Subject: A robot for our rental fleet

Hello,

We rent equipment to clinics, shops and schools, and they keep asking for a wheeled humanoid service robot with two arms: one that greets visitors, answers questions, shows things on a touch display and hands over small items. Our units are knocked about, loaded into vans every week and driven by people who have had ten minutes' training. We would take 100 a year.

It should stand about 1.7 m tall. We want 75 kg, because two people load it. It must pass an 800 mm door with its arms down and turn on the spot in a 900 mm aisle. It should keep up with a visitor at 1 m/s, climb a 1 in 8 ramp and cross 8 mm door sills. Each hand should take 2 kg, and items up to 75 mm wide, from shelves 750 to 1,500 mm high and 150 mm beyond the robot's front.

People will lean on it. It should stand a 120 N push at shoulder height from any side. If it noses into a leg at creeping pace, it must press with less than 60 N. A stopped arm must give way to 100 N at the hand. We will have it assessed to ISO 13482.

A shift is six hours at an average of 170 W. It has to use our existing docks: two level contacts, one above the other, 26 mm apart and centred 250 mm above the floor, giving 29.4 V at up to 6 A. Our technicians must be able to change the battery and damaged covers with hand tools.

We can pay about €38,000 each. The builder we have in mind makes special machinery in small series. They can't finance large production tools, and two fitters assemble each machine.

Please tell us what you would propose.

Regards,
Fleet purchasing

---

## What the brief turns into

Sizes are in mm. I add up the pieces to about 85 kg, or 832 N, still to be weighed. The loads below use that figure, not the 75 kg asked for.

- **Reach:** the shoulder axis is at 1,324 and the grip 794 from it. A 750 shelf is 574 lower, which leaves √(794² − 574²) = 549 forward. The bumper stands 330 forward, so the hand reaches 219 past it.
- **Shoulder torque:** the payload alone takes 2 × 9.81 × 0.794 = 15.6 N m. With the arm's own weight I estimate 35 N m at the shoulder and 14 N m at the elbow.
- **Ramp:** 1 in 8 is 7.1°, and takes 832 × sin 7.1° = 103 N.
- **Energy:** 6 h × 170 W = 1,020 Wh.

## A base that turns in the aisle and keeps its grip

| Choice | Alternative | Why it loses |
|---|---|---|
| Drive axle in the middle, castors at both ends | Drive axle near the rear | A base 640 long would sweep about 1.1 m; the aisle is 0.9 m |
| Each drive wheel on a rocker with its rear castor | All six wheels fixed | At the ramp's foot the drive wheels would hang about 13 clear |
| Rockers that lock | Free rockers | The body would rock back about their pins at 832 × 0.109 / 1.274 = 71 N or less |

At the ramp's foot the body tilts 4 to 4.5° against the rockers, within their ±7°. The rocker pins lie only 50 above the floor, so that the wheels' pull hardly unloads them.

A gas strut presses each drive wheel down and locks its rocker whenever its solenoid has no current. In a backward tip each strut takes 832 × 0.134 / 2 / 0.058 = 960 N. If the robot tips over a single rear castor, one strut takes twice that; it is rated for 3 kN.

The 170 mm hub motors give 2 × 7 / 0.085 = 165 N continuously, and their brakes hold 188 N.

## Seeing, touching and stopping

The lidar sits in a 49 gap between base and deck, where it sees legs. Four 15 mm posts carry the upper body across the gap. They stand on the base's pillars, through holes in its top cover, which they would otherwise clamp. The 32 mm cable duct stands 110 behind the lidar and blinds it for 17° straight back, so an ultrasonic sensor looks that way.

Full speed is for clear, level floor with the arms in. Near people the base creeps at 0.15 m/s. The bumper then trips after 4, the relay and driver take 3, and braking takes 9: 16 of its 17 travel. Each spring has a rate of 80,000 × 1⁴ / (8 × 11³ × 9) = 0.83 N/mm and is preloaded by 11, so two press with 2 × 0.83 × 27 = 45 N.

The stop button on the back brakes the wheels at once, and opens two contactors a second later, which also closes the arms' brakes.

## Arms from three sizes of joint

Five axes an arm put the hand where the brief wants it, but don't leave its slope free. A sixth would add another motor, reducer and driver to each arm, against the price.

| Joint | Needs | Rated / peak | Brake |
|---|---|---|---|
| Shoulder pitch and lift, 160:1 | 35 N m | 49 / 82 N m | 0.3 × 160 = 48 N m |
| Arm twist and elbow, 100:1 | 14 N m | 17.5 / 37 N m | 25 N m |
| Wrist twist, 100:1 | small | 7 / 11 N m | none |

The middle size fails at the shoulder, and the wrist's fails at the elbow. At 90°/s the shoulder motor turns at 2,400 rpm.

Each module has a bought frameless motor, a hollow strain wave reducer with a crossed roller bearing, and its own driver board. At the shoulder lift and the elbow, a fork holds the module from both sides, with an idler bearing at the far end.

## A hand for rough use

A five-finger hand needs several motors and small joints that rental use would break. I use two parallel jaws, driven by one motor through a worm and two wheels. They open to 85. Each presses with 0.35 × 30 × 0.44 / 2 / 0.056 = 41 N, so 2 kg needs a friction of 19.6 / 82 = 0.24 at the rubber pads. At 44 % efficiency the worm holds the grip without current.

## Upper frame and head

An 80 × 80 aluminium column carries the waist, and an 80 × 40 spine the shoulders. Both loaded arms and a 120 N push bend the spine by 2 × 35 + 120 × 0.35 = 112 N m. That is about 7 MPa, and 6063-T6 yields at about 170, so plain extrusions will do.

Two bus servos move the head. At 27° it asks 2 kg × 9.81 × 0.12 × sin 27° = 1.1 N m of the 2 N m rated.

## Shapes that 100 a year can pay for

The price and the ban on large tools decide the body: formed sheet and printed nylon, not large injection mouldings.

| Pieces | Material | Process | What it asks of the shape |
|---|---|---|---|
| Side panels, skirt, torso shells | ABS, 2.5 | Vacuum forming, routing | Draft; bonded ribs or posts for screws |
| Front panel, bumper | ABS | Cutting, hot bending | One curve only |
| Head shells, shoulder and fork covers, screen surround | PA12 | Powder printing | Little: undercuts are free |
| Upper arm and forearm covers | ABS, 2.5 | Injection moulding | 2° draft on the skin, thin ribs |
| Floor plate, rockers | Steel S235, 8 | Laser, tapping | Flat, threads in the plate |
| Deck plate, waist plate, tray | Aluminium 5052 | Laser | Flat |
| Column, spine | Aluminium 6063 | Sawn extrusion | Screw ports in the section |
| Module housings | Aluminium 6061 | Turning | Bearing seat and stator bore from one chucking |
| Cheeks, yokes, brackets | Aluminium 6061 | Milling | Open pockets |
| Rotor shafts, worms | 42CrMo4 | Turning | Hardened thread on the worm |
| Worm wheels | Phosphor bronze | Turning, hobbing | Straight hub |

The upper arm and forearm covers are the only pieces that need injection moulds of their own. They are small, and each fits both arms, so four tools make 200 of each a year, plus spares.

Motors, reducers, brakes, bearings, servos, castors, struts, computers and sensors are bought.

## Power and cables

The dock's 29.4 V suits seven lithium cells in series. The pack is 25.9 V × 45 Ah = 1,166 Wh, low in the rear of the base. The trunk cables climb through the duct, column and spine. Each arm has one cable for supply and CAN bus, which runs through 8 mm bores in the joints (6 mm at the wrist) and has a plug between modules.

## Building and mending it

The fitters build the ten modules on the bench. Each cable tube is pressed into its reducer's output before the reducer goes on the motor, so that the press force stays off the bearing. Then come the floor plate with electronics and bumper, rockers, battery, panels, column, torso frame, head and arms, and last the torso shells.

For a new battery, four screws free the rear panel; then the strap and two plugs come off. The covers of fork, upper arm and forearm come off with M3 screws from behind. The skirt encloses the column, so the torso has to be lifted off before it, and before the base's top cover underneath.

## Check against the brief

The model below has none of the changes asked for here, and all of them hold up its release. What it meets for aisle, shelves, dock and battery must be checked again with the larger base and the rear bumper.

| Target | Verdict |
|---|---|
| 1.7 m tall | Met: 1,699 |
| 75 kg | **Missed:** about 85 kg. It must be lifted without its 9.3 kg pack, at about 76, so the pack must come out without tools; the rest, and what a larger base adds, must come out of the steel plates |
| 800 door | Met: 2 × (241 + 62) = 606, arms straight down |
| 900 aisle | Met: the rear corner sweeps 2 × √(235² + 306²) = 772 |
| 1 m/s with a visitor | **Missed** close to people: 1.2 m/s on clear floor, but 0.15 m/s near a person. A safety-rated lidar must slow it only for people in its path; price and fit in the 49 gap are open |
| 1 in 8 ramp | To be tested: 165 N against 103 N, a friction of 0.31; the struts must let go at the ramp's foot |
| 8 mm sill | To be tested: the rear castors need about 190 N, a friction of 0.57 with 40 % of the weight on the drive wheels |
| Shelves 750 to 1,500 | Met at 750: 219 past the bumper. To be tested at 1,500: a straight arm would meet the shelf's edge, so the elbow lifts out sideways, which leaves about 190 |
| 2 kg, 75 wide | Met by calculation: 35 of 49 N m, 14 of 17.5 N m; opens 85. The grip's friction of 0.24 is to be tested on wet and smooth items |
| 120 N push | **Missed:** 832 × 0.174 / 1.324 = 109 N on a rear diagonal with the castors turned in. While the struts are released, 71 N rocks it back; how fast they must lock has to be worked out. With a loaded arm out, the tipping lines must lie (120 × 1.324 + 35) / 832 = 0.233 from the centre of mass, and the front one, for both loaded arms, (120 × 1.324 + 2 × 35) / 832 = 0.275, with the front diagonals in between. Places for the wheels are still to be found within the aisle, and the 1,500 shelf lets the robot's front move only about 190 − 150 = 40 forward |
| Under 60 N at a leg | To be tested: 45 N from the springs, but only 1 of the travel is spare. If braking takes over 10, downhill too, the travel must grow |
| Arm gives way at 100 N | **Missed** by calculation for a loaded arm held out sideways: a push up under it takes (48 / 0.7 + 35) / 0.794 = 130 N. A straight arm that hangs gives way at 48 / 0.7 / 0.794 = 86 N, reducer friction included; shoulder brakes of 0.45 N m would make that 72 / 0.7 / 0.794 = 130 N. A slipping clutch at the shoulder's output, set between 35 and 100 × 0.794 − 35 = 44 N m, would hold the load and give way. A loaded forearm held level takes (25 / 0.7 + 14) / 0.45 = 110 N, so the elbow needs one too. Their fit and other bent poses have to be worked out, and all of it tested |
| Six hours at 170 W | To be tested: 88 % of a new pack; 5.5 h once it has faded to 80 %, so it must be replaced when a charge gives under 1,020 Wh |
| Dock | Met at the contacts: strips 26 apart at 250. A full charge takes at least 7.5 h; how full the pack gets behind the strips' diode is to be tested |
| Battery and covers by hand tools | Met for the battery and most covers; **missed** for the skirt and the base's top cover, as the torso must come off first, for the shoulder covers and sockets, as the arm must, and for the neck sleeve, as the head must. These must be divided so that each comes off with torso, arms and head in place, the top cover from round the deck posts and the cable duct |
| ISO 13482 | Not shown: a risk assessment must set the performance levels of stop, bumper, drop sensors and speed limit, and their circuits be checked against them |
| €38,000 | Not costed; served by formed and printed shells, extruded profiles, five axes an arm and shared joint parts. Parts and fitters' hours must be priced before release |
| Knocks and weekly van rides | Not shown: handles and lashing points aren't in the model yet and must be added; shocks are to be tested |
| Greeting, answers, display, ten minutes' training | Touch screen, microphones and loudspeakers are drawn; the software is still to be written and tried with new users |

Weak spots:

- A loaded arm held out sideways takes about 35 / 1.324 = 26 N off the push it can stand. The larger stance allows for this, and needs a longer and wider base.
- There is no bumper at the rear, so it only creeps backward. It needs one like the front's, right across; still open is how the charge strips then reach the dock, and how the rear panel comes off for the battery.
- On wet tile the sill may stop it. The rocker pins must move forward to load the drive wheels more; how far has to be worked out, as the struts then carry more, and the body rocks back sooner while they are released.

design.py (build123d, millimetres) builds the pieces and their assembly, and ends with product, the parts list, where each made piece names the folder of its shop programs. Its other words: bodies: what moves as one, the first standing still; joins: how the copies of a body hold; joints: a tree, each at 0 in the pose drawn; stops: copies that meet at the end of a range; loops: pins that close a linkage; couples: gears, screws, belts and cables; rolls: how it runs on the floor; springs: their two ends; cables: drawn only; order: each copy with the way it comes from, and how far; show: about six seconds of the product at work; along: threaded on before the wire is fixed; yearly: how many are made in a year; spec: the ratings, loads, sizes and flows of such a product; drives: what moves each axis; tools: tool points with their payload. Part 1 of 5:

FILE: design.py
"""X7: a wheeled humanoid with two five-axis arms, two grippers and a two-axis neck.

The robot looks along -y; its left arm is at +x.
"""

from collections import defaultdict
from dataclasses import dataclass
from functools import cache
from math import acos, asin, atan, atan2, cos, degrees, hypot, pi, radians, sin, sqrt, tan

from build123d import *


# ================================================================ sizes
WALL, THIN = 2.5, 2  # formed and moulded shells, printed covers
BOND = 0.1  # glue line
SEAM = 0.2  # half the gap between two covers

# ---- base
FLOOR_Z, FLOOR_T = 130, 8  # floor plate
FLOOR_TOP = FLOOR_Z + FLOOR_T
SKIRT_Z, TUCK_Z, TUCK, TUCK_R, BEVEL_R = 64, 128, 17, 30, 14  # the side panels lean in below TUCK_Z
FOOT_Z, FOOT_STEP = 73, 3  # their lowest band is set in
COVER_Z, COVER_T = 285, 4
BASE_HALF, PANEL_HALF, BASE_FRONT, BASE_REAR, BEVEL = 259, 235, -304, 306, 30
PANEL_T, FRONT_R = 3, 745
FRONT_Y = BASE_FRONT + FRONT_R  # centre of the bowed front
CORNER_Y = FRONT_Y - sqrt(FRONT_R**2 - PANEL_HALF**2)
INSET, INSET_Z, INSET_FRONT, INSET_REAR = 2.5, 136, -222, 266  # sunk field of the side panels
SLIT, SLIT_AT = (5, 40), (38, 94)
BAY_Z, BAY_TOP, BAY_FOOT, NOSE_HALF, NOSE_Y = 233, 199, 170, 52, -286  # sensor bay in the front
SCOOP_WALL = ((NOSE_HALF, -292), (172, -228))
SONAR, SONAR_Z, SCOOP_SCREW = (84, 22), 260, (116, -247)
BAY_CAMERA, CAMERA_TILT, BAY_WINDOW, WINDOW_FLARE = (-299, 262), 20, (70, 11), (30, 27)  # y and z of its face; both cameras look down
BUMPER_GAP, BUMPER_T, BUMPER_HALF, BUMPER_Z, BUMPER_CORNER = 20, 6, 232, (69, 161), 22
BUMPER_PIN, BUMPER_TRAVEL, SHOE_Z = (180, 148), 17, (104, 160)
SHOE_Y, GUIDE_Y, GUIDE_FOOT, GUIDE_SCREW, GUIDE_BUSH, SWITCH_AT, SWITCH_H = -286, (-250, -206), -237, 13, (8, 9.5, 15), (194, -205), 28
GUIDE_PLAY = 0.2  # of the guide bushes: the bowed bumper spreads its pins when it is pushed in the middle
POST_T, POST_FACE, POST_FOOT, POST_DEPTH = 15, 7, 27, 34  # a panel post, and its screws behind the bonded face
PILLARS = ((161, -192), (-161, -192), (-210, 118), (210, 118))
PILLAR_D, POST_D, DUCT_D = 20, 15, 32
WHEEL_D, WHEEL_W, WHEEL_X, AXLE_D = 170, 50, 195, 16
BLOCK_X, BLOCK_T, BLOCK_LOW, BLOCK_SCREW, BLOCK_DOWEL, AXLE_SCREW = 150, 28, -17, 31, 17, 7  # axle block
MOTOR_LEAD, STRUT_LEAD = (115, -88), (53, 102)  # grommets in the floor plate
WELL_R, WELL_Z, WELL_HALF, WELL_FLANGE, WELL_SCREW = 95, 101, 30, (38, 106, 3), 100  # the wheel well clears the tyre by 5 at the top of its swing
WELL_CLIPS, CLIP_Z, MAIN_LEAD = (-21, -9), 205, 8  # it holds the battery's two leads of 16 mm2
BUMPER_SPRING = (12, 1, 9, 47)  # outside, wire, coils, free length
FRONT_CASTOR, REAR_CASTOR = (130, -206), (135, 234)
ROCKER_Z, ROCKER_W, ROCKER_Y, ROCKER_SWING = 100, 68, (-42, 273), 7
PIVOT_Y, PIVOT_Z, PIVOT_EYE, PIVOT_HALF, PIVOT_BUSH, PIVOT_PIN = 130, 50, 14, 22, (12, 12, 20), 100
PIVOT_DROP, CLEVIS_DROP = ROCKER_Z - PIVOT_Z, FLOOR_Z - PIVOT_Z
PIVOT_SCREWS, CLEVIS_SCREWS, CLEVIS_HALF, CLEVIS_T, BUFFER = (24, 14), (44, 14), 52, 10, (20, 10)
# A gas strut presses each drive wheel down, and locks its rocker whenever its solenoid has no current.
STRUT_X, STRUT_Y, STRUT_D, STRUT_ROD, STRUT_TUBE, STRUT_HEAD, STRUT_END = 67, (-28, 165), 28, 10, 85, 30, 28
BALL_D, BALL_DROP, BALL_THREAD, ROCKER_EAR = 16, 16, 10, 14  # its ball studs
WHEEL_BRAKE = (72, 15)
BATTERY, BATTERY_Y, STRAP_SCREW, TRAY_SCREW, BATTERY_LIP = (300, 165, 110), 196, (170, 11), 38, 18
BATTERY_POLES, POLE, POLE_NECK, POLE_PLUG = ((55, 61), (55, 88)), (16, 12), 4, (18, 32)  # the pack's sockets; a plug's lead leaves so far out and forward
FLOOR_WINDOW = ((0, 118), (48, 118, 10), (48, 183, 10), (118, 183, 10), (118, 274, 10), (0, 274))  # saves weight, and is closed by the battery's tray
MAT_T, MAT_W, BATTERY_LIFT = 6, 15, 4  # the foam under the battery is squeezed by a third
SPEAKER_FLANGE = 2.5
EARTH_STUDS = (-70, -76), (24, 0)  # on the floor plate and the deck plate
BOXES = {  # length, width and height, then x, y and turn of each on the floor plate
    "Navigation computer": ((120, 100, 48), (-104, 20, 90)),
    "Wheel driver": ((150, 90, 32), (0, 22, 90)),
    "Contactor": ((44, 44, 52), (-5, -220, 180), (66, -220, 180)),
    "Safety relay": ((100, 45, 25), (25, -270, 180)),
    "Converter": ((74, 56, 30), (-95, -224, 180)),
    "Regulator": ((64, 40, 22), (-95, -168, 180), (-95, -122, 180)),
}
NAV_PORTS, NAV_PITCH = ("camera", "lidar", "supply", "left arm", "right arm", "base", "chest"), 15  # the navigation computer's sockets
POWER_BOARD, POWER_AT, POWER_HOLES, POWER_LIFT = (140, 124), (35, -130), (64, 56), 10
POWER_MIDDLE = (-13, 26), (-22, -36)  # two more posts bear the push of the plugs
POWER_STUDS = {"battery minus": (-53, 51), "battery plus": (-33, 51), "contactor out": (-14, 51), "contactor in": (8, 51)}
POWER_PLUGS = {
    "wheels": (7, 18), "left arm": (26, 18), "right arm": (42, 18), "neck": (58, 17), "charge": (-61, 7), "converter": (-29, 13),
    "12 V": (16, -2), "navigation": (57, 1), "computer": (57, -10),
    "button": (-30, 0), "regulator": (-30, -10), "release": (-46, -56), "signals": (-58, -36), "safety": (-27, -56), "coils": (-5, -56),
}
IO_BOARD, IO_AT, IO_POSTS, IO_ROWS = (90, 120), (104, 15), ((37, 29), (0, 42)), (-52, -40, -18, -6, 6, 18, 40, 52)
GUARDS = ("left bumper", "right bumper", "front left drop", "front right drop", "rear left drop", "rear right drop")
IO_PLUGS = {
    **{name: (IO_POSTS[0][0], y) for name, y in zip((*GUARDS, "right strut", "left strut"), IO_ROWS)},
    **{name: (-IO_POSTS[0][0], y) for name, y in zip(("left sonar", "right sonar", "stop state", "lidar", "light", "bus", "rear sonar", "dock"), IO_ROWS)},
    "supply": (0, -53), "drive": (0, 53),
}
TERMINAL_H = 10
DROP_SENSORS = ((225, -232), (-225, -232), (225, 283), (-225, 283))  # outside the wheels' tracks
CHARGE_Z, STRIP, STRIP_PITCH, STRIP_SCREW = 250, (110, 14, 2), 26, 42  # rear panel
DOCK_BAR, DOCK_BAR_SCREW, CHARGE_BACK = (16, 12), 50, 3  # the bar behind the charge block
POWER_BUTTON, RESET_BUTTON, RELEASE_BUTTON = [(x, 270) for x in (160, 130, 100)]
REAR_SONAR_Z, DOCK_EYE, DOCK_EYE_Z, REAR_POST_X, REAR_SCREWS = 200, (30, 12), 165, 205, (185, 268)
LIDAR_Y, LIDAR_HOLES = -110, 56

# ---- castors, as sold
FRONT_WHEEL = (100, 25, FLOOR_Z)  # wheel diameter, tread width, and total height from floor to plate top
REAR_WHEEL = (75, 25, ROCKER_Z)
CASTOR_PL = 77  # plate length
CASTOR_PW = 67  # plate width
CASTOR_PT = 2.5  # plate thickness
CASTOR_HX = 61.5  # bolt holes apart, along the plate's length
CASTOR_HY = 51.5  # bolt holes apart, along its width
CASTOR_HOLE = 8.2  # bolt hole
CASTOR_OFF = 30  # axle behind the swivel axis
CASTOR_HUB = 7  # the hub between the fork's legs is so much longer than the tread is wide
CASTOR_AXLE = 8  # axle bolt
CASTOR_T = 2.5  # fork sheet thickness
CASTOR_RACE = 50  # diameter of the swivel bearing
CASTOR_RH = 9  # height of the swivel bearing

# ---- pedestal; rows are z, half width, front, back, fullness
DECK_Z, DECK_T, WAIST_Z, WAIST_T = 338, 6, 968, 6
RIM_HALF, RIM_FRONT, RIM_BOW, RIM_REAR, RIM_CORNER, RIM_EDGE, RIM_DRAFT = 266, -306, 14, 302, 58, 6, 3
SKIRT = ((346, 284, -328, 324, 10), (365, 264, -302, 299, 9), (388, 243, -272, 270, 5.2), (416, 222, -234, 233, 3),
         (440, 204, -200, 200, 2.25), (458, 193, -182, 182, 2.05), (484, 187, -173, 173, 2), (722, 144, -128, 128, 2), (985, 96, -81, 81, 2))
CONE = ((680, 152, -136, 136, 2), (985, 96, -81, 81, 2))
SCOOP, SCOOP_DEPTH = ((-144, 692), (-116, 718), (-48, 990)), 6  # the hollow for the dark panel, seen from the side
DARK_PANEL = ((0, 721), (35, 721, 14), (66, 935, 80), (74, WAIST_Z - 1))
LIGHT_Z, LIGHT, LED_PITCH, LED_BOARD, LED_SCREW, LED_Y = 918, (74, 13), 11, (80, 18), 35, -60
HOLDER_T, HOLDER_SCREW, HOLDER_WAY = 5, (49, -58), (43, -51)  # the light board lifts out through the waist plate
COLUMN, SPINE, PROFILE_WALL = (80, 80), (80, 40), 5
COLUMN_PORTS, SPINE_PORTS, RING_SCREWS = (30, 30), (30, 10), (58, 32)
BRACE, BRACE_FOOT, BRACE_HEAD, BRACE_SCREW = (50, 3), (135, 165), (150, 180), 12

# ---- torso: the front and the back shell each have their own depth
SHOULDER_X, SHOULDER_Z, SOCKET_X, SOCKET_D = 241, 1324, 163, 134
TORSO = ((950, 78, 64, 62, 3), (968, 104, 88, 85, 3.2), (981, 116, 98, 90, 3.4), (1002, 122, 102, 92, 3.5), (1100, 127, 105, 94, 3.5),
         (1200, 136, 105, 94, 3.4), (1236, 147, 105, 94, 3.2), (1262, 162, 105, 94, 3), (1290, 175, 105, 94, 2.9), (1324, 182, 104, 93, 2.9),
         (1358, 176, 98, 87, 2.9), (1378, 168, 79, 72, 2.8), (1389, 158, 55, 52, 2.7), (1396, 134, 26, 26, 2.5))
TORSO_DRAFT = 3  # toward the seam
SURROUND, SURROUND_Y = ((0, 1227), (109, 1227, 24), (143, 1350, 100), (143, 1420)), -91
MIC_BAR, MIC_Z, MIC_Y = (168, 11, 18), 1372, -89
SCREEN, SCREEN_Z, SCREEN_T, SCREEN_SCREWS = (178, 112), 1295, 8, (101, 1300, 25)
BEAM_Z, BEAM_T, BEAM_HALF, BEAM_DEPTH, SIDE_T = 1262, 10, 137, 50, 12  # shoulder frame
NECK_PLATE_Z, NECK_PLATE_T, FRAME_SCREW, FRAME_DOWEL, SOCKET_SCREW, BRACKET_SCREW = 1368, 10, 26, 40, 45, (60, -38)
TRAY, TRAY_SCREWS, RIB_Z, RIB_X = (103, 995, 1250, 4), (1045, 1235), (1050, 1170), 85
COMPUTER, COMPUTER_Z, FAN_AT, SPEAKER_AT, STOP_Y, STOP_Z = (120, 90, 40), 1110, (30, 1102), (58, 1012), 94.2, 1305
VENTS, VENT = [(x, z) for x in (-48, 48) for z in (1014, 1026, 1203, 1215, 1227)], (60, 5)  # the air leaves here
INTAKES, INTAKE, AIR_DUCT_Y = [(x, FAN_AT[1] + 9 * (k - 2.5)) for x in (-FAN_AT[0], FAN_AT[0]) for k in range(6)], (52, 5), 73

# ---- neck and head
HEAD = ((1422, 22, -62, 0, 2), (1428, 36, -80, 26, 2), (1446, 54, -93, 58, 2.1), (1478, 73, -103, 86, 2.1), (1530, 88, -111, 108, 2.15),
        (1590, 93, -112, 115, 2.2), (1635, 87, -102, 110, 2.2), (1670, 68, -77, 88, 2.1), (1691, 40, -43, 55, 2), (1699, 13, -9, 21, 2))
VISOR_T, VISOR_EDGE, VISOR_TILT, VISOR_CHIN = 2, (-25, 1438), 6, (-130, 1420)
HEAD_T, LEDGE_W, LEDGE_DRAFT = 3.5, 6, 0.7  # wall of the head, and its ledge for the visor
NECK_D, NECK_Z, BALL_R, PITCH_Z, NECK_YAW, NECK_PITCH = 72, 1383, 46, 1445, 35, 27
YOKE_Z, SLEEVE_SCREWS, SHELF_Z, HEAD_SCREWS = 1384, (10, 1404), 1492, (11, -4)
SERVO_FACE, SERVO_SIDE, SERVO_HORN = [(x, y) for x in (-22, -31) for y in (-10, 10)], (-13, -27), 16
NECK_WALL, YOKE_HALF, FRAME_HALF, VISOR_POST_Z = 3, 17, 19, 1520
# The head's camera measures depth by time of flight through one lens, so that the visor's curve can't upset a stereo base. It is calibrated with the visor on
EYE, EYE_FACE, EYE_SCREW, EYE_LENSES = (60, 20, 20), (-98, 1575), 22, (-17, -4, 20)  # y and z of its face; x of colour lens, depth lens and emitter
EYE_Y, EYE_LEG, EYE_LEAN = -32, 18, 60  # its mount's upright, and the arm that leans forward from it
EYE_WINDOWS, EYE_FLARE, HOOD, GASKET_T, GASKET_GAP = (((25, 12), -11), ((9, 12), 20)), 20, (62, 30, -2), 2, 1.4
CAMERA, CAMERA_SCREW, USB_WAY = (90, 25, 25), 22.5, 16

# ---- arms: z runs up the link from the joint above it
UPPER_ARM, FOREARM, TWIST_SEAM = 344, 270, 108
LIFT, BEND = 7, 17.5
PITCH_RANGE, LIFT_RANGE, TWIST_RANGE, BEND_RANGE = (-50, 180), (-15, 160), (-90, 90), (0, 125)
DRUM_R, DISC_R, DISC_Y, COLLAR_R, COLLAR_X, BARREL_R, BARREL_HALF = 54, 56.5, 60, 53, (-73, -61), 50, 42.5
FORK = ((-112, 52, -52, 52, 2), (-88, 52, -54, 54, 2.3), (-62, 53, -55.5, 55.5, 3), (-28, 54, -55.5, 55.5, 4.5), (0, 54, -55.5, 55.5, 5))
FORK_EDGES = (-70, -28)  # where the fork is open, inside and outside
UPPER = ((-322, 40, -30, 42, 3.4), (-295, 41, -36, 45, 3.2), (-255, 49, -50, 52, 2.3), (-205, 55, -56, 56, 2), (-160, 54, -54.5, 54.5, 2), (-104, 52, -52, 52, 2))
SCALLOP = (-126, -290, 110)
FORE = ((-276, 26, -26, 26, 2), (-268, 35, -35, 35, 2), (-256, 39.5, -39.5, 39.5, 2), (-205, 46, -46, 46, 2), (-150, 47, -47, 47, 2), (-102, 51, -47, 48, 2.3),
        (-68, 59, -47, 52, 3.2), (-32, 62, -51, 54, 4.2), (0, 62, -53, 53, 4.5), (25, 61.5, -47, 47, 4.5), (41, 57, -36, 36, 4.5), (49, 48, -25, 25, 4.5), (53, 34, -15, 15, 4))
FORE_EDGES, FORE_CORNER = (-56, -24), 8  # where the forearm is open, in front and behind
SKIN_DRAFT, RIB_DRAFT = 2, 0.6  # of the moulded covers
COVER_DEPTH, RIB_T, BOSS_D, BOSS_FLOOR = 64, 1.2, (7, 9.2), 3
FORK_BOSSES = [(x, -90) for x in (-43, 43)]
UPPER_BOSSES = [(x, z) for x, z in ((-45, -190), (45, -190), (-22, -280), (22, -280))]
FORE_BOSSES = [(x, z) for x in (-35, 35) for z in (-110, -205)]
FORK_HALF, CHEEK_T, CHEEK_R, LEG_W, YOKE_W, YOKE_T, YOKE_DROP, LEG_SCREW, LEG_DOWEL = 43, 7, 28, 44, 50, 14, 72, 8.5, 17.5
LEAD_PLUG, PLUG_WAY, LEAD_SLOT = (14, 6, 24), 16, 5  # a mated XT30 2+2 pair, the hole that passes it, and the slot for its lead
PLUG_DROP, LEAD_DEPTH, ELBOW_PLUG, SHOULDER_PLUG, CHEST_PLUG = 37.5, 5.5, -235, (-56, 30, 21), (50, -2, 1283)  # where the plugs lie
FOOT_T, RING_HALF, EAR_R = 8, 8, 47  # shoulder bracket
SLEEVE_D, SLEEVE_END, LINK_T, LINK_HALF, LINK_SCREW, LINK_DOWEL, TUBE_D, WRIST_FACE = 61, -102, 20, 24, 19, 11, 50, -264

# ---- gripper, in the forearm's frame
WRIST_D, COLLAR_D, COLLAR_Z, SPIGOT_D, SPIGOT_L = 46, 64, (-324, -281), 56, 10
PALM, PALM_BOTTOM, PALM_ROOF, PALM_SCREWS, PIVOT_RING = (40, 22), -376, 7, (18, 12), 10
PALM_DOWEL = 24
PIVOT, IDLER, KNEE, STROKE = (23, -348), (9, -369), (18, -38), (1, -56)  # knee and stroke from the pivot
LINK_Y, LINK_SHEET, DOWEL_R, GRIP_RANGE = 13, 4, 7.5, 50
PADDLE, PAD = ((0, -468), (20, -463, 22), (40, -424, 8), (30, -411, 4), (0, -411)), ((0, -465), (16, -461, 14), (28, -436, 3), (0, -436))
GEAR_MODULE, GEAR_TEETH, GEAR_FACE, WORM_D, WORM_Z, WORM_HUB, MOTOR_SCREWS = 1, 30, 8, 16, (-356, -340), 8.5, 26
THRUST_BEARING, THRUST_SEAT, THRUST_SUNK, WHEEL_HUB = (6, 12, 4.5), 12.2, 2, 21  # F6-12M under the worm, free to centre itself in its seat
THRUST_Z, WORM_SCREW_Z = WORM_Z[0] - THRUST_BEARING[2], WORM_Z[1] + WORM_HUB / 2
GRIP_Z, PAYLOAD = -450, 2
# The base runs at TOP_SPEED only forward, on the level and with its arms in, over floor that the lidar and the floor camera see clear.
# It creeps in reverse, with an arm out, and near a person, step or sill. The bumper then trips in 4 mm, relay and driver take 20 ms or 3 mm, and the brakes 9 mm: 16 of its 17 mm. On a slope the arms stay in.
# The struts are released only while it rolls with its arms in, and lock again when the body starts to tilt. They stay locked on an even slope.
TOP_SPEED, CREEP_SPEED, SHOULDER_SPEED, ARM_SPEED, WRIST_SPEED = 1200, 150, 90, 120, 180
APPROACH = 300


# ---- joint modules: z = 0 is the output face, and the module lies below it
@dataclass(frozen=True)
class Module:
    name: str
    size: int  # frame size of the strain wave reducer
    flange: float
    circle: float  # of the mounting screws
    body: float
    output: float
    bolts: float  # circle of the output's screws
    reducer: float  # its length
    motor: tuple  # outside, stack, end winding, air gap, rotor's bore
    torque: float  # of the motor
    surge: float  # its peak
    limits: tuple  # the reducer's, for the mean torque and for starts and stops
    brake: float  # holding torque at the motor: more than the load, less than the reducer's peak
    cam_screw: int
    grams: tuple  # reducer housing, output, wave generator, stator, rotor
    ratio: int = 100
    cup: float = 0  # how much longer the flexspline is than the flat series'; it reaches into the brake seat
    screw: float = 3
    count: int = 8
    small: float = 2.5  # screws inside
    front: tuple = (25, 32, 4)
    rear: tuple = (20, 32, 7)
    third: tuple = (10, 15, 4)
    rear_z: float = -61.5
    stub: float = 20  # the rotor shaft's end, for its magnet ring
    tail: float = 56
    cam_circle: float = 18.5
    sockets: tuple = (-11.8, 13.5)  # x of the two bus sockets on the driver board

    shared = property(lambda m: "Joint" if m.brake else m.name)  # the two larger sizes share their rear ends
    rated = property(lambda m: min(round(m.torque * m.ratio * EFFICIENCY, 1), m.limits[0]))
    peak = property(lambda m: min(round(m.surge * m.ratio * EFFICIENCY), m.limits[1]))
    recess = property(lambda m: m.motor[0] - 2)  # centres the reducer and the brake seat on each other
    cam_top = property(lambda m: CAM_Z - m.cup)
    cam_seat = property(lambda m: SPIGOT - m.reducer - m.cup)  # the rotor shaft's nose
    pilot = property(lambda m: m.front[0] + 3)
    mount = property(lambda m: -m.reducer - SEAT_T - FLANGE_T)
    seat_back = property(lambda m: -m.reducer - SEAT_T - SPIGOT - m.cup)
    front_z = property(lambda m: m.seat_back if m.brake else -m.reducer - m.front[2])
    stack_top = property(lambda m: m.seat_back - (BRAKE[1] if m.brake else 0) - 1 - m.motor[2])
    shaft_end = property(lambda m: m.rear_z - m.rear[2] - 2.5)
    board_z = property(lambda m: m.shaft_end - 4.8)
    standoff = property(lambda m: 6 if m.brake else 5)
    cap_z = property(lambda m: m.board_z - BOARD_T - m.standoff - 0.2)  # the cap seats on the housing, not on the board's standoffs
    cap_rim = property(lambda m: m.board_z + 7)
    lead_r = property(lambda m: m.tail / 2 - 7.5)
    mounts = property(lambda m: polar(m.circle, m.count, 180 / m.count))
    ties = property(lambda m: polar(m.circle, m.count // 2))
    outputs = property(lambda m: polar(m.bolts, m.count, 180 / m.count))
    cams = property(lambda m: polar(m.cam_circle, 4, 45))
    posts = property(lambda m: polar(m.tail - 11, 3))


REDUCER_FLANGE, SEAT_T, FLANGE_T, SPIGOT, BOARD_T, FILM, CAP_T, EFFICIENCY = 10, 5, 6, 2, 1.6, 0.5, 2, 0.7
HUB_T, CAM_Z, LIP_SEAL, CAP_NOTCH, RING_WIRE = 8, -14, (28, 35, 4), 6, 0.8  # the output's thickness, the wave generator's face
BRAKE, BRAKE_BORE, BRAKE_CIRCLE, IDLER_BEARING = (48, 10), 28, 42.5, (20, 32, 7)
# Arm and wrist have reducers of the flat series, with the torques of CSD-17 and CSD-14 at 100 to 1.
# The shoulder has the stronger short-cup series, as LCS-20 at 160 to 1: the level arm with its payload takes 35 of its 49 N m, and of the 48 that its brake holds.
LARGE = Module("Shoulder", 20, 80, 73, 66, 54, 44, 24, (60, 10, 4.5, 43, 33), 0.5, 1.1, (49, 82), 0.3, 12, (350, 135, 85, 125, 48), ratio=160, cup=4, rear=(25, 32, 4), rear_z=-64.5)
MEDIUM = Module("Arm", 17, 70, 63, 56, 46, 36, 22, (50, 8, 4, 35, 26), 0.25, 0.55, (27, 37), 0.25, 10, (280, 80, 45, 72, 30))
SMALL = Module("Wrist", 14, 58, 52, 46, 36, 28, 21, (40, 8, 3.5, 25.5, 17), 0.1, 0.16, (7.7, 19), 0, 8, (195, 54, 25, 50, 18), screw=2.5, count=6, small=2,
               front=(17, 26, 5), rear=(15, 24, 5), third=(8, 12, 3.5), rear_z=-45.5, stub=15, tail=46, cam_circle=13, sockets=(-8.3, 10.3))
PITCH_FACE = BEAM_HALF - LARGE.mount  # x of the shoulder's output face
LEAD_TURN = PITCH_FACE - SHOULDER_X + FOOT_T + 9  # where the lead turns in the shoulder bracket

# ---- fasteners: pitch, clearance hole, head diameter, key
METRIC = {2: (0.4, 2.4, 3.8, 1.5), 2.5: (0.45, 2.9, 4.5, 2), 3: (0.5, 3.4, 5.5, 2.5), 4: (0.7, 4.5, 7, 3), 5: (0.8, 5.5, 8.5, 4), 6: (1, 6.6, 10, 5), 8: (1.25, 9, 13, 6)}
INSERTS = {3: 4, 4: 6, 6: 12}  # lengths
PRESS, SLIP, SEAT_FIT = 0.03, 0.03, 0.01  # interference, play, and the grip of a bearing's seat
WIDE_DOWEL_HOLE = 5.1  # takes the 5 mm dowels of a pair that stands far apart, and is drilled in a jig


# ================================================================ modelling aids
CUT, KEEP = Mode.SUBTRACT, Mode.INTERSECT
UP, DOWN, LEFT, RIGHT, BACK, FRONT = (0, 0, 1), (0, 0, -1), (1, 0, 0), (-1, 0, 0), (0, 1, 0), (0, -1, 0)
FROM_BASE = (Align.CENTER, Align.CENTER, Align.MIN)
FAR = 2000


def polar(circle, count, start=0.0):
    return [(circle / 2 * cos(radians(start + 360 * k / count)), circle / 2 * sin(radians(start + 360 * k / count))) for k in range(count)]


def corners(u, v, about=(0, 0)):
    return [(about[0] + a, about[1] + b) for a, b in ((u, v), (-u, v), (-u, -v), (u, -v))]


def on_z(z, points):
    return [(x, y, z) for x, y in points]


def on_y(y, points):
    return [(x, y, z) for x, z in points]


def on_x(x, points):
    return [(x, y, z) for y, z in points]


def upward(edges):
    face = Face(Wire(edges))
    return face if face.normal_at().Z > 0 else -face


def outline(points):
    """A sketch through (u, v) corners. A third number rounds the corner, or chamfers it if negative."""
    spots, turns, edges = [Vector(p[0], p[1]) for p in points], [], []
    for k, p in enumerate(points):
        here, size = spots[k], p[2] if len(p) > 2 else 0
        back, on = (spots[k - 1] - here).normalized(), (spots[(k + 1) % len(spots)] - here).normalized()
        half = radians(back.get_angle(on)) / 2
        reach = size / tan(half) if size > 0 else -size
        crown = here + (back + on).normalized() * (size / sin(half) - size) if size > 0 else None
        turns.append((here + back * reach, crown, here + on * reach))
    for k, (first, crown, last) in enumerate(turns):
        if (first - turns[k - 1][2]).length > 1e-6:
            edges.append(Edge.make_line(turns[k - 1][2], first))
        if first != last:
            edges.append(Edge.make_line(first, last) if crown is None else Edge.make_three_point_arc(first, crown, last))
    return upward(edges)


def both_sides(points):
    """The corners of an outline that is symmetric about u = 0, from one half."""
    whole = [*points, *((-p[0], *p[1:]) for p in reversed(points) if p[0])]
    return [p for k, p in enumerate(whole) if p[0] or whole[k - 1][1] != p[1]]


def belt(circles):
    """A sketch that runs anticlockwise round (u, v, radius) circles as a belt does; a negative radius is a hollow."""
    runs, edges = [], []
    for (u, v, r), (s, t, q) in zip(circles, [*circles[1:], circles[0]]):
        angle = atan2(t - v, s - u) - acos((r - q) / hypot(s - u, t - v))
        normal = Vector(cos(angle), sin(angle))
        runs.append((Vector(u, v) + normal * r, Vector(s, t) + normal * q))
    for k, (start, end) in enumerate(runs):
        if circles[k][2]:
            edges.append(Edge.make_tangent_arc(runs[k - 1][1], runs[k - 1][1] - runs[k - 1][0], start))
        edges.append(Edge.make_line(start, end))
    return upward(edges)


def oblong(length, width, corner=None, at=(0, 0)):
    """A rectangle with round corners; a slot if no corner is given."""
    return outline([(*p, min(length, width) / 2 if corner is None else corner) for p in corners(length / 2, width / 2, at)])


def prism(sketch, axis, a, b):
    """A sketch in (x, y), (y, z) or (x, z), pulled from a to b along the third axis."""
    plane = {"z": Plane.XY.offset(a), "x": Plane.YZ.offset(a), "y": Plane.XZ.offset(-a)}[axis]
    return Solid.extrude(plane * (sketch if isinstance(sketch, Face) else outline(sketch)), Vector(*((b - a) * (axis == k) for k in "xyz")))


def block(x0, x1, y0, y1, z0, z1):
    return Solid.make_box(abs(x1 - x0), abs(y1 - y0), abs(z1 - z0), Plane((min(x0, x1), min(y0, y1), min(z0, z1))))


def rod(d, a, b):
    way = Vector(b) - Vector(a)
    return Solid.make_cylinder(d / 2, way.length, Plane(a, z_dir=way))


def half_section(points):
    """The sketch for a revolve about z, through (diameter, z) corners."""
    return Plane.XZ * outline([(p[0] / 2, *p[1:]) for p in points])


def ring(outer, inner, z0, z1, edge=0.0):
    return half_section([(inner, z0, -edge * bool(inner)), (outer, z0, -edge), (outer, z1, -edge), (inner, z1, -edge * bool(inner))])


def facing(point, way):
    return Location(Plane(point, z_dir=way))


def drill(d, depth, way, points):
    with Locations(*(facing(p, way) for p in points)):
        Cylinder(d / 2, depth, align=FROM_BASE, mode=CUT)


def clear(screw, depth, way, points, sunk=0):
    """Clearance holes, with counterbores for the heads if sunk."""
    drill(METRIC[screw][1], depth, way, points)
    if sunk:
        drill(METRIC[screw][2] + 0.5, sunk, way, points)


def tap(screw, depth, way, points):
    """Blind threads, drilled on past their ends."""
    drill(screw, depth, way, points)
    drill(screw - METRIC[screw][0], depth + 3 * METRIC[screw][0], way, points)


def countersink(screw, depth, way, points):
    drill(METRIC[screw][1], depth, way, points)
    with Locations(*(facing(p, way) for p in points)):
        Cone(1.12 * screw, screw / 2, 0.62 * screw, align=FROM_BASE, mode=CUT)


def eased(rows, count):
    """Rows at even steps, on curves that pass through the given rows and never overshoot them."""
    steps = [hypot(b[0] - a[0], max(abs(v - u) for u, v in zip(a[1:4], b[1:4]))) for a, b in zip(rows, rows[1:])]
    rates = [[(v - u) / h for u, v in zip(a, b)] for a, b, h in zip(rows, rows[1:], steps)]
    slopes = [rates[0], *([2 * p * q / (p + q) if p * q > 0 else 0 for p, q in zip(a, b)] for a, b in zip(rates, rates[1:])), rates[-1]]
    out = []
    for i in range(count):
        s, k = i * sum(steps) / (count - 1), 0
        while k < len(steps) - 1 and s > steps[k]:
            s, k = s - steps[k], k + 1
        t, h = s / steps[k], steps[k]
        out.append([(1 + 2 * t) * (1 - t) ** 2 * a + t * (1 - t) ** 2 * h * p + t * t * (3 - 2 * t) * b + t * t * (t - 1) * h * q
                    for a, b, p, q in zip(rows[k], rows[k + 1], slopes[k], slopes[k + 1])])
    return out


def oval(z, half, front, back, full, count, start):
    """Points round a section at height z. full: 2 is an ellipse, 10 nearly square."""
    points = []
    for k in range(count):
        angle = 2 * pi * (k + 0.5) / count + radians(start)
        angle += 0.1 * (1 - 2 / full) * sin(4 * angle)
        r = (abs(cos(angle)) ** full + abs(sin(angle)) ** full) ** (-1 / full)
        points.append(Vector(half * r * cos(angle), (front + back) / 2 + (back - front) / 2 * r * sin(angle), z))
    return points


@cache
def skin(rows, wall=0.0, count=12, around=16, draft=0.0, start=90):
    """A smooth body lofted through rows; with wall, the room inside it. draft narrows it toward -y, or toward +y if negative."""
    grid, wires = [oval(*row, around, start) for row in eased(rows, count)], []
    for i, section in enumerate(grid):
        above, below = grid[min(i + 1, count - 1)], grid[max(i - 1, 0)]
        points = [p - (section[(k + 1) % around] - section[k - 1]).cross(above[k] - below[k]).normalized() * wall for k, p in enumerate(section)]
        if i in (0, count - 1):
            level = sum(p.Z for p in points) / around
            points = [Vector(p.X, p.Y, level) for p in points]
        lean, half = tan(radians(draft)), max(p.X for p in section)
        points = [Vector(p.X * (1 + lean * p.Y / half), p.Y, p.Z + lean * p.Y * (i / (count - 1)) ** 8) for p in points]
        wires.append(Wire([Edge.make_spline(points, periodic=True, parameters=list(range(around + 1)))]))
    return Solid.make_loft(wires)


# ================================================================ standard parts
def make_cap_screw(d, length):
    _, _, head, key = METRIC[d]
    with BuildPart() as screw:
        revolve(half_section([(0, -length), (d, -length, -0.12 * d), (d, 0), (head, 0), (head, d), (0, d)]))
        add(prism(polar(key / cos(pi / 6), 6), "z", 0.45 * d, d), mode=CUT)
    return screw.part


def make_sunk_screw(d, length):
    with BuildPart() as screw:
        revolve(half_section([(0, -length), (d, -length, -0.1 * d), (d, -0.62 * d), (2.24 * d, 0), (0, 0)]))
        add(prism(polar(0.62 * d / cos(pi / 6), 6), "z", -0.4 * d, 0), mode=CUT)
    return screw.part


def make_set_screw(d, length):
    with BuildPart() as screw:
        revolve(half_section([(0, -length), (d, -length, -0.1 * d), (d, 0), (0, 0)]))
        add(prism(polar(0.5 * d / cos(pi / 6), 6), "z", -0.5 * d, 0), mode=CUT)
    return screw.part


def make_shoulder_screw(length):
    # ISO 7379, shoulder 8, M6
    with BuildPart() as screw:
        revolve(half_section([(0, -length - 11), (6, -length - 11, -0.6), (6, -length), (7.97, -length), (7.97, 0), (13, 0), (13, 5.5, -0.5), (0, 5.5)]))
        add(prism(polar(4 / cos(pi / 6), 6), "z", 2.2, 5.5), mode=CUT)
    return screw.part


def make_nut(d, flats, height):
    with BuildPart() as nut:
        extrude(outline(polar(flats / cos(pi / 6), 6)), height)
        drill(d, height, UP, [(0, 0, 0)])
    return nut.part


def make_standoff(d, length, stud):
    with BuildPart() as standoff:
        extrude(outline(polar((2 * d if d < 3 else 5.5) / cos(pi / 6), 6)), length)
        add(rod(d, (0, 0, 0), (0, 0, -stud)))
        drill(d, length - 0.8, DOWN, [(0, 0, length)])
    return standoff.part


def make_sleeve(outer, inner, z0, z1, edge=0.0):
    with BuildPart() as sleeve:
        revolve(ring(outer, inner, z0, z1, edge))
    return sleeve.part


def make_insert(d):
    return make_sleeve(d + 1, d, -INSERTS[d], 0)


def make_dowel(d, length):
    return make_sleeve(d, 0, 0, length, 0.3)


def make_spring(spring, fitted):
    outside, wire, _, _ = spring
    return make_sleeve(outside, outside - 2 * wire, 0, fitted)


def make_inner_ring(d, outside, width):
    with BuildPart() as race:
        revolve(half_section([(d, 0, -0.3), (d + 0.32 * (outside - d), 0), (d + 0.32 * (outside - d), width), (d, width, -0.3)]))
    return race.part


def make_outer_ring(d, outside, width):
    shield, rim = d + 0.34 * (outside - d), outside - 0.32 * (outside - d)
    with BuildPart() as race:
        revolve(half_section([(shield, 0.3), (rim, 0.3), (rim, 0), (outside, 0, -0.3), (outside, width, -0.3), (rim, width), (rim, width - 0.3), (shield, width - 0.3)]))
    return race.part


def make_circlip(d):
    # DIN 7993 A: round wire, which stays inside the bearing's inner ring
    with BuildPart() as clip:
        with Locations((0, 0, -RING_WIRE / 2 - 0.05)):
            Torus(d / 2, RING_WIRE / 2)
        add(block(0, d, -1, 1, -2, 1), mode=CUT)
    return clip.part


def make_flanged_bush(bore, length, flange, grip=0, play=SLIP):
    """Wrapped or moulded, with the outside sizes of ISO 3547; z = 0 is the face under its flange. grip: its oversize in an H7 seat."""
    outside = bore + 2 + grip
    with BuildPart() as bush:
        revolve(half_section([(bore + play, 1 - length), (outside, 1 - length, -0.3), (outside, 0), (flange, 0), (flange, 1), (bore + play, 1, 0.9)]))
    return bush.part


def make_lip_seal():
    """Stands on z = 0; its lip looks up, toward the grease."""
    shaft, outside, width = LIP_SEAL
    with BuildPart() as seal:
        revolve(half_section([(shaft + 1.4, 0), (outside, 0, -0.3), (outside, width), (outside - 1.8, width), (outside - 1.8, 1), (shaft + 2.6, 1), (shaft + 1, width - 0.6), (shaft - 0.2, width - 1)]))
    return seal.part


def make_lead_plug():
    """Plug and socket, mated; the lead runs along z."""
    width, height, length = LEAD_PLUG
    with BuildPart() as pair:
        add(prism([(width / 2, height / 2, -1.5), (-width / 2, height / 2), (-width / 2, -height / 2), (width / 2, -height / 2, -1.5)], "z", -length / 2, length / 2))
    return pair.part


def make_o_ring(bore):
    with BuildPart() as seal:
        Torus(bore / 2 + 0.5, 0.5)
    return seal.part


def box_screws(size):
    return corners(size[0] / 2 + 6, size[1] / 2 - 9)


def make_box(size, fins=0):
    """A cased unit with a mounting flange at each end and rows of sockets along its -y edge."""
    length, width, height = size
    with BuildPart() as case:
        extrude(oblong(length + 24, width, 0), 2)
        extrude(oblong(length, width, 0), height)
        for k in range(fins):
            add(block(-length / 2, length / 2, *((k + f) * (width - 16) / (fins + 0.5) + 16 - width / 2 for f in (0.5, 1)), height - 8, height), mode=CUT)
        add([block(6 - length / 2, length / 2 - 6, -width / 2, 4 - width / 2, 9, 19), block(6 - length / 2, length / 2 - 6, 3 - width / 2, 13 - width / 2, height - 4, height)], mode=CUT)
        clear(4, 2, UP, on_z(0, box_screws(size)))
    return case.part


def box_places(name):
    return [Pos(x, y) * Rot(0, 0, turn) for x, y, turn in BOXES[name][1:]]


def make_camera():
    """Looks along -y; its back is at y = 0."""
    length, height, depth = CAMERA
    with BuildPart() as camera:
        add(prism(oblong(length, height, 10), "y", -depth, 0))
        drill(9, 1, BACK, on_y(-depth, [(x, 0) for x in (-28, -8, 12, 30)]))
        drill(3, 6, FRONT, on_y(0, [(-CAMERA_SCREW, 0), (CAMERA_SCREW, 0)]))
    return camera.part


def make_head_camera():
    """Looks along -y; its back is at y = 0."""
    length, height, depth = EYE
    with BuildPart() as camera:
        add(prism(oblong(length, height, 4), "y", -depth, 0))
        drill(7, 1, BACK, on_y(-depth, [(x, 0) for x in EYE_LENSES]))
        drill(3, 6, FRONT, on_y(0, mirrored([(EYE_SCREW, 0)])))
    return camera.part


def make_servo_case():
    with BuildPart() as case:
        add(prism(oblong(46, 28, 2, (-12, 0)), "z", -34, 0))
        revolve(half_section([(0, -34), (20.7, -34), (20.7, -29.9), (8.1, -29.9), (8.1, -4.1), (20.7, -4.1), (20.7, 0), (0, 0)]), mode=CUT)
        drill(2.5, 6, DOWN, on_z(0, SERVO_FACE))
        for side in (1, -1):
            drill(2.5, 6, (0, -side, 0), [(x, 14 * side, -17) for x in SERVO_SIDE])
    return case.part


def make_servo_horns():
    with BuildPart() as horns:
        revolve(half_section([(0, -36), (20.5, -36), (20.5, -30), (8, -30), (8, -4), (20.5, -4), (20.5, 2), (0, 2)]))
        drill(2.5, 5.5, DOWN, on_z(2, polar(SERVO_HORN, 4, 45)))
        drill(2.5, 5.5, UP, on_z(-36, polar(SERVO_HORN, 4, 45)))
    return horns.part


# ================================================================ joint modules
def spline_d(m):
    return 2.54 * m.size


def make_reducer_housing(m):
    """Circular spline and outer ring of the crossed roller bearing."""
    back, nose, recess = -m.reducer, m.body - 2, m.recess
    centring = [(recess - SLIP, back), (recess - SLIP, m.cam_seat, -0.3)] if m.cup else [(recess, back, -0.3), (recess, m.cam_seat)]
    with BuildPart() as housing:
        revolve(half_section([(m.output + 0.2, -3), (nose, -3, -0.5), (nose, back + REDUCER_FLANGE), (m.flange, back + REDUCER_FLANGE), (m.flange, back),
                              (recess + 6.4, back), (recess + 6.4, back + 0.8), (recess + 3.6, back + 0.8), (recess + 3.6, back), *centring,
                              (spline_d(m) + 0.4, m.cam_seat), (spline_d(m) + 0.4, -HUB_T - 0.1), (m.output + 0.2, -HUB_T - 0.1)]))
        clear(m.screw, REDUCER_FLANGE, UP, on_z(back, m.mounts + m.ties))
    return housing.part


def make_reducer_output(m):
    """Inner ring with the flexspline and a clocking pin."""
    bore, cup, rim = m.front[0], spline_d(m), m.cam_seat + 0.5
    with BuildPart() as output:
        revolve(half_section([(bore, 0, -0.4), (m.output, 0, -0.4), (m.output, -HUB_T), (cup, -HUB_T), (cup, rim), (cup - 1, rim), (cup - 1, -HUB_T), (bore, -HUB_T)]))
        add(rod(3 - SLIP, (m.bolts / 2, 0, 0), (m.bolts / 2, 0, 2.5)))
        drill(m.screw, 7, DOWN, on_z(0, m.outputs))
    return output.part


def make_wave_generator(m):
    """Its hub clamps the front bearing's inner ring, and is the lip seal's track."""
    top, seat, journal, hub, end = m.cam_top, m.cam_seat, m.front[0] + SEAT_FIT + 0.02, m.front[0] + 3, m.front_z + m.front[2]
    with BuildPart() as cam:
        revolve(half_section([(m.third[0] + 1, top), (spline_d(m) - 1.2, top), (spline_d(m) - 1.2, seat + 1), (hub, seat + 1), (hub, end, -0.4),
                              (journal, end), (journal, seat), (m.third[0] + 1, seat)]))
        clear(m.small, m.reducer, DOWN, on_z(top, m.cams))
    return cam.part


def make_brake_seat(m):
    """Carries the reducer on its outer face, the brake on its inner face, the front bearing, and the seal that keeps the reducer's grease off the brake."""
    front, seat, top, shoulder = -m.reducer, m.front[1] - SEAT_FIT, m.cam_seat - 0.2, m.front_z + m.front[2]
    nose, tail = m.recess - SLIP, m.motor[0] + 2 - SLIP
    centring = [(m.recess, top), (m.recess, front, -0.4)] if m.cup else [(nose, top, -0.4), (nose, front)]
    boss = [(BRAKE[0] + 4, m.seat_back + m.cup), (BRAKE[0] + 4, m.seat_back, -0.4)] if m.cup else []
    mouth = [(seat - 2, shoulder), (seat - 2, top - LIP_SEAL[2]), (LIP_SEAL[1], top - LIP_SEAL[2]), (LIP_SEAL[1], top, -0.3)] if m.brake else [(seat - 3, shoulder), (seat - 3, top)]
    with BuildPart() as plate:
        revolve(half_section([*mouth, *centring, (m.flange, front, -0.3), (m.flange, front - SEAT_T, -0.3),
                              (tail, front - SEAT_T), (tail, m.seat_back + m.cup, -0.4), *boss, (seat, m.seat_back, -0.4), (seat, shoulder)]))
        clear(m.screw, SEAT_T, DOWN, on_z(front, m.mounts + m.ties))
        if m.brake:
            tap(m.small, 4.8, UP, on_z(m.seat_back, polar(BRAKE_CIRCLE, 3)))
    return plate.part


def make_brake_body():
    """z = 0 is the face on the brake seat."""
    with BuildPart() as body:
        revolve(half_section([(34, 0), (BRAKE[0], 0), (BRAKE[0], -BRAKE[1]), (33, -BRAKE[1]), (33, -4.6), (37, -4.6), (37, -2), (34, -2)]))
        clear(2.5, BRAKE[1], UP, on_z(-BRAKE[1], polar(BRAKE_CIRCLE, 3)), sunk=4)
    return body.part


def make_brake_disc():
    with BuildPart() as disc:
        revolve(half_section([(BRAKE_BORE, -2.2), (36.6, -2.2), (36.6, -4.4), (32, -4.4), (32, -BRAKE[1] - 0.5), (BRAKE_BORE, -BRAKE[1] - 0.5, -0.3)]))
    return disc.part

def make_stator(m):
    outside, stack, winding, gap, _ = m.motor
    top, low = m.stack_top, m.stack_top - stack
    with BuildPart() as stator:
        revolve(half_section([(gap, top), (gap + 2.6, top), (gap + 2.6, top + winding, -1), (outside - 3.4, top + winding, -1), (outside - 3.4, top), (outside - 0.04, top),
                              (outside - 0.04, low, -0.3), (outside - 3.4, low), (outside - 3.4, low - winding, -1), (gap + 2.6, low - winding, -1), (gap + 2.6, low), (gap, low)]))
        add(block(-outside, 3.4 - outside / 2, -1.5, 1.5, 0, -FAR), mode=CUT)  # way for the brake's lead
    return stator.part


def make_rotor(m):
    _, stack, _, gap, bore = m.motor
    with BuildPart() as rotor:
        revolve(ring(gap - 1.2, bore, m.stack_top - stack - 2, m.stack_top + 2, 0.3))
    return rotor.part


def make_rotor_shaft(m):
    nose, journal, bore, seat = m.cam_seat, m.front[0] + SEAT_FIT, m.third[0] + 1, m.motor[4] - 0.04
    shoulder, magnet_top, magnet_low = m.front_z, m.stack_top + 2, m.stack_top - m.motor[1] - 2
    collar = max(m.motor[4] + 3, BRAKE_BORE + 3) if m.brake else m.motor[4] + 2.6
    hub = [(BRAKE_BORE - 0.04, shoulder, -0.3), (BRAKE_BORE - 0.04, shoulder - BRAKE[1] - 0.5), (collar, shoulder - BRAKE[1] - 0.5)] if m.brake else [(collar, shoulder)]
    step = [(seat, magnet_low, -0.4), (m.rear[0] + 3, magnet_low), (m.rear[0] + 3, m.rear_z)] if m.brake else [(seat, m.rear_z, -0.3)]
    stub = [(m.rear[0] + SEAT_FIT, m.rear_z - m.rear[2], -0.3), (m.stub + SEAT_FIT, m.rear_z - m.rear[2])] if m.stub < m.rear[0] else []
    with BuildPart() as shaft:
        revolve(half_section([(bore, nose), (journal, nose, -0.4), (journal, shoulder), *hub, (collar, magnet_top), (seat, magnet_top), *step,
                              (m.rear[0] + SEAT_FIT, m.rear_z), *stub, (m.stub + SEAT_FIT, m.shaft_end, -0.3), (m.third[1] - SEAT_FIT, m.shaft_end, -0.3),
                              (m.third[1] - SEAT_FIT, m.shaft_end + m.third[2]), (m.third[1] - 1.2, m.shaft_end + m.third[2]), (m.third[1] - 1.2, m.shaft_end + m.third[2] + 1), (bore, m.shaft_end + m.third[2] + 1)]))
        tap(m.small, 5, DOWN, on_z(nose, m.cams))
    return shaft.part


def make_stator_housing(m):
    top, stator, body = m.mount + FLANGE_T, m.motor[0], m.body - SLIP
    wall, spring, end = m.rear_z - 1, m.rear_z - m.rear[2] - 1, m.board_z + FILM
    waist = [(body, wall - 3, -1), (m.tail - SLIP, wall - 3)] if m.body > m.tail else []
    outside = [(body, m.cap_rim, -1)] if m.cup else [*waist, (m.tail - SLIP, m.cap_rim, -0.3)]
    with BuildPart() as housing:
        revolve(half_section([(stator + 2, top, -0.3), (m.flange, top, -0.3), (m.flange, m.mount, -0.3), (body, m.mount), *outside,
                              (m.tail - 4 - SLIP, m.cap_rim), (m.tail - 4 - SLIP, end, -0.4), (m.tail - 23, end), (m.tail - 23, spring - 1.5),
                              (m.stub + 6, spring - 1.5), (m.stub + 6, spring), (m.rear[1] + 0.02, spring), (m.rear[1] + 0.02, wall, -0.4), (stator - 3, wall),
                              (stator - 3, m.stack_top - m.motor[1]), (stator, m.stack_top - m.motor[1]), (stator, top - SPIGOT - 0.2, -0.5), (stator + 2, top - SPIGOT - 0.2)]))
        clear(m.screw, FLANGE_T, DOWN, on_z(top, m.mounts))
        drill(m.screw, FLANGE_T, DOWN, on_z(top, m.ties))
        tap(m.small, 5, UP, on_z(end, m.posts))
        drill(2 * m.small, wall - m.board_z, UP, [(-m.lead_r, 0, m.board_z)])  # motor and brake leads
    return housing.part


def make_cable_tube(m):
    """Turns with the output; its head is the pilot for the link."""
    d, plug, groove, end = m.third[0], m.front[0] + PRESS, m.shaft_end, m.board_z + 1.5
    with BuildPart() as tube:
        revolve(half_section([(d - 2, SPIGOT, -1.5), (m.pilot - SLIP, SPIGOT, -0.4), (m.pilot - SLIP, 0), (plug, 0), (plug, -5, -0.4), (d, -5), (d, groove),
                              (d - RING_WIRE, groove), (d - RING_WIRE, groove - RING_WIRE - 0.1), (d, groove - RING_WIRE - 0.1), (d, end, -0.3), (d - 2, end)]))
    return tube.part


def make_motor_magnet(m):
    return make_sleeve(m.stub + 5, m.stub + 0.05, m.board_z + 1.5, m.shaft_end + 2.3)


def make_output_magnet(m):
    return make_sleeve(m.stub - 2, m.third[0] + 0.04, m.board_z + 1.5, m.board_z + 3.7)


def make_wave_washer(m):
    return make_sleeve(m.rear[1] - 0.4, max(m.stub + 6.4, m.rear[0] + 3), m.rear_z - m.rear[2] - 1, m.rear_z - m.rear[2])


def make_driver_board(m):
    """Its parts look away from the motor, but for the two angle sensors."""
    with BuildPart() as board:
        revolve(ring(m.tail - 5, m.third[0] - 1, 0, BOARD_T))
        add(prism(oblong(20, 2 * m.small + 1, None, (m.small + 0.5 - m.lead_r - 10, 0)), "z", 0, BOARD_T), mode=CUT)
        drill(m.small + 0.2, BOARD_T, UP, on_z(0, m.posts))
    return board.part


def make_insulator(m):
    """Lies between the driver board and the housing."""
    with BuildPart() as film:
        revolve(ring(m.tail - 5, m.tail - 23, 0, FILM))
        drill(2 * m.small + 0.2, FILM, UP, [(-m.lead_r, 0, 0)])
        clear(m.small, FILM, UP, on_z(0, m.posts))
    return film.part


def make_rear_cap(m):
    """The spigot of the larger cap carries a fork's idler bearing; its lead is laid into the notch, and leaves sideways or to the rear."""
    rim, face, cheek = m.cap_rim, m.cap_z - CAP_T, -2 * FORK_HALF
    journal, end = IDLER_BEARING[0] - SLIP, cheek - IDLER_BEARING[2]  # a sliding seat, with anti-fretting paste: the crossed roller bearing alone locates the fork
    spigot = [(journal + 3, face), (journal + 3, cheek), (journal, cheek), (journal, end, -0.4), (14, end, -0.4)] if m.brake else [(14, face, -0.4)]
    with BuildPart() as cap:
        revolve(half_section([(m.tail - 4, rim, -0.3), (m.tail - 0.4, rim), (m.tail - 0.4, face, -0.5), *spigot, (14, m.cap_z), (m.tail - 4, m.cap_z)]))
        countersink(m.small, CAP_T, UP, on_z(face, m.posts))
        if m.brake:
            add(prism(oblong(14, CAP_NOTCH, None, (-m.tail / 2, 0)), "z", face, rim), mode=CUT)
    return cap.part


def output_face(m, thickness, sunk=0, through=False, holes=None):
    """Features of a link whose z = 0 lies on a module's output: pilot bore, clocking hole, screws."""
    drill(m.pilot, thickness if through else SPIGOT + 0.5, UP, [(0, 0, 0)])
    with Locations((0, 0, 0)):
        Cone(m.pilot / 2 + 0.4, m.pilot / 2, 0.4, align=FROM_BASE, mode=CUT)
    drill(3, thickness if through else 4, UP, [(m.bolts / 2, 0, 0)])
    clear(m.screw, thickness, DOWN, on_z(thickness, holes or m.outputs), sunk)


# ================================================================ arm links
def bracket_screws():
    """The ring covers two of the output's eight threads."""
    return [p for p in polar(LARGE.bolts, LARGE.count) if abs(p[0]) > RING_HALF]


def make_shoulder_bracket():
    """Origin at the shoulder; its foot looks toward -x, its ring holds the lift module."""
    face, foot, ring_r = PITCH_FACE - SHOULDER_X, LARGE.output / 2, LARGE.flange / 2 + 1
    with BuildPart() as bracket:
        add(prism(belt([(face + 1, -foot, 0), (-37, -foot - 8, -8), (0, -EAR_R, 4), (0, 0, ring_r), (0, EAR_R, 4), (-37, foot + 8, -8), (face + 1, foot, 0)]), "y", -RING_HALF, RING_HALF))
        add(block(face, face + FOOT_T, -foot, foot, -foot, foot))
        add(prism(oblong(18, 22, 4.5, (LEAD_TURN, 0)), "y", -RING_HALF, RING_HALF), mode=CUT)  # the lead and its plug turn here
        drill(LARGE.body, 2 * RING_HALF, BACK, [(0, -RING_HALF, 0)])
        drill(LARGE.screw, 2 * RING_HALF, BACK, on_y(-RING_HALF, LARGE.mounts + [(0, EAR_R), (0, -EAR_R)]))
        drill(LARGE.pilot, SPIGOT + 0.5, LEFT, [(face, 0, 0)])
        drill(PLUG_WAY + 4, FOOT_T + 5, LEFT, [(face, 0, 0)])
        drill(3, 4, LEFT, on_x(face, polar(LARGE.bolts, 1, 180 / LARGE.count)))
        clear(LARGE.screw, FOOT_T, LEFT, on_x(face, bracket_screws()))
        lead_in(LARGE.body, [((0, -RING_HALF, 0), BACK), ((0, RING_HALF, 0), FRONT)])
        lead_in(LARGE.pilot, [((face, 0, 0), LEFT)])
    return bracket.part


def lead_in(d, mouths):
    with Locations(*(facing(point, way) for point, way in mouths)):
        Cone(d / 2 + 0.4, d / 2, 0.4, align=FROM_BASE, mode=CUT)


def leg_screws():
    return [(YOKE_T / 2 - YOKE_DROP, y) for y in (-LEG_SCREW, LEG_SCREW)]


def leg_dowels():
    """They carry the joint's torque from the cheek into the yoke."""
    return [(YOKE_T / 2 - YOKE_DROP, y) for y in (-LEG_DOWEL, LEG_DOWEL)]


def cheek_outline(radius):
    half = LEG_W / 2
    return belt([(0, 0, radius), (-48, half + 20, -20), (-YOKE_DROP, half, 0), (-YOKE_DROP, -half, 0), (-48, -half - 20, -20)])


def make_drive_cheek(m):
    """Lies on a module's output; its leg points along -x. The lead is laid into its slot from the leg's open end, and the plug lies in its window."""
    with BuildPart() as cheek:
        extrude(cheek_outline(CHEEK_R), CHEEK_T)
        extrude(oblong(2 * YOKE_DROP, LEAD_SLOT, 0, (-YOKE_DROP, 0)), CHEEK_T, mode=CUT)
        extrude(oblong(LEAD_PLUG[2] + 3, LEAD_PLUG[0] + 2, 2.5, (-PLUG_DROP, 0)), CHEEK_T, mode=CUT)
        output_face(m, CHEEK_T, through=True)
        countersink(5, CHEEK_T, DOWN, on_z(CHEEK_T, leg_screws()))
        drill(5 - PRESS, CHEEK_T, UP, on_z(0, leg_dowels()))
    return cheek.part


def make_idler_cheek():
    """The bearing goes in from z = 0, up to the lip of the boss."""
    seat = IDLER_BEARING[1] - SEAT_FIT
    with BuildPart() as cheek:
        extrude(cheek_outline(CHEEK_R - 4), CHEEK_T)
        revolve(ring(IDLER_BEARING[1] + 8, IDLER_BEARING[1] - 3, CHEEK_T, CHEEK_T + 1))
        drill(seat, CHEEK_T, UP, [(0, 0, 0)])
        lead_in(seat, [((0, 0, 0), UP)])
        extrude(oblong(28, 18, None, (-PLUG_DROP, 0)), CHEEK_T, mode=CUT)
        countersink(5, CHEEK_T, DOWN, on_z(CHEEK_T, leg_screws()))
        drill(5 - PRESS, CHEEK_T, UP, on_z(0, leg_dowels()))
    return cheek.part


def make_yoke():
    """Joins two cheeks, whose legs are pinned and screwed to its ends, to the link below."""
    with BuildPart() as yoke:
        extrude(oblong(YOKE_W, 2 * FORK_HALF, 2), YOKE_T)
        add(block(-3, 3, -FAR, FAR, 6, YOKE_T), mode=CUT)  # cable groove
        drill(PLUG_WAY, YOKE_T, UP, [(0, 0, 0)])
        output_face(MEDIUM, YOKE_T, sunk=YOKE_T / 2)
        for side in (1, -1):
            tap(5, 11, (0, -side, 0), [(x, side * FORK_HALF, YOKE_T / 2) for x in (-LEG_SCREW, LEG_SCREW)])
            drill(5 + SEAT_FIT, 11, (0, -side, 0), [(x, side * FORK_HALF, YOKE_T / 2) for x in (-LEG_DOWEL, LEG_DOWEL)])
    return yoke.part


def make_twist_sleeve():
    """Holds the twist module, in whose frame it is drawn."""
    m, floor = MEDIUM, SLEEVE_END + 7
    with BuildPart() as sleeve:
        revolve(half_section([(m.body, m.mount, -0.5), (m.flange, m.mount, -0.4), (m.flange, m.mount - 12, -0.4), (SLEEVE_D, m.mount - 12), (SLEEVE_D, SLEEVE_END, -1),
                              (10 - SLIP, SLEEVE_END), (10 - SLIP, SLEEVE_END - 3, -0.4), (0, SLEEVE_END - 3), (0, floor), (m.body, floor)]))
        tap(m.screw, 9.8, DOWN, on_z(m.mount, m.mounts))
        clear(5, 7, UP, on_z(SLEEVE_END, [(0, -LINK_SCREW), (0, LINK_SCREW)]))
        drill(5 + SEAT_FIT, 7, UP, on_z(SLEEVE_END, [(0, -LINK_DOWEL), (0, LINK_DOWEL)]))
        drill(PLUG_WAY, 6, LEFT, [(-SLEEVE_D / 2, 0, m.cap_z - CAP_T)])  # the elbow's lead is led out here before the module goes home
    return sleeve.part


@cache
def upper_link_outline():
    top = SLEEVE_END - YOKE_DROP
    return belt([(LINK_HALF, top, 0), (-LINK_HALF, top, 0), (-LINK_HALF, top - 20, 0), (-29, -288, -20), (0, -UPPER_ARM, MEDIUM.flange / 2 + 1), (64, -270, -40)])
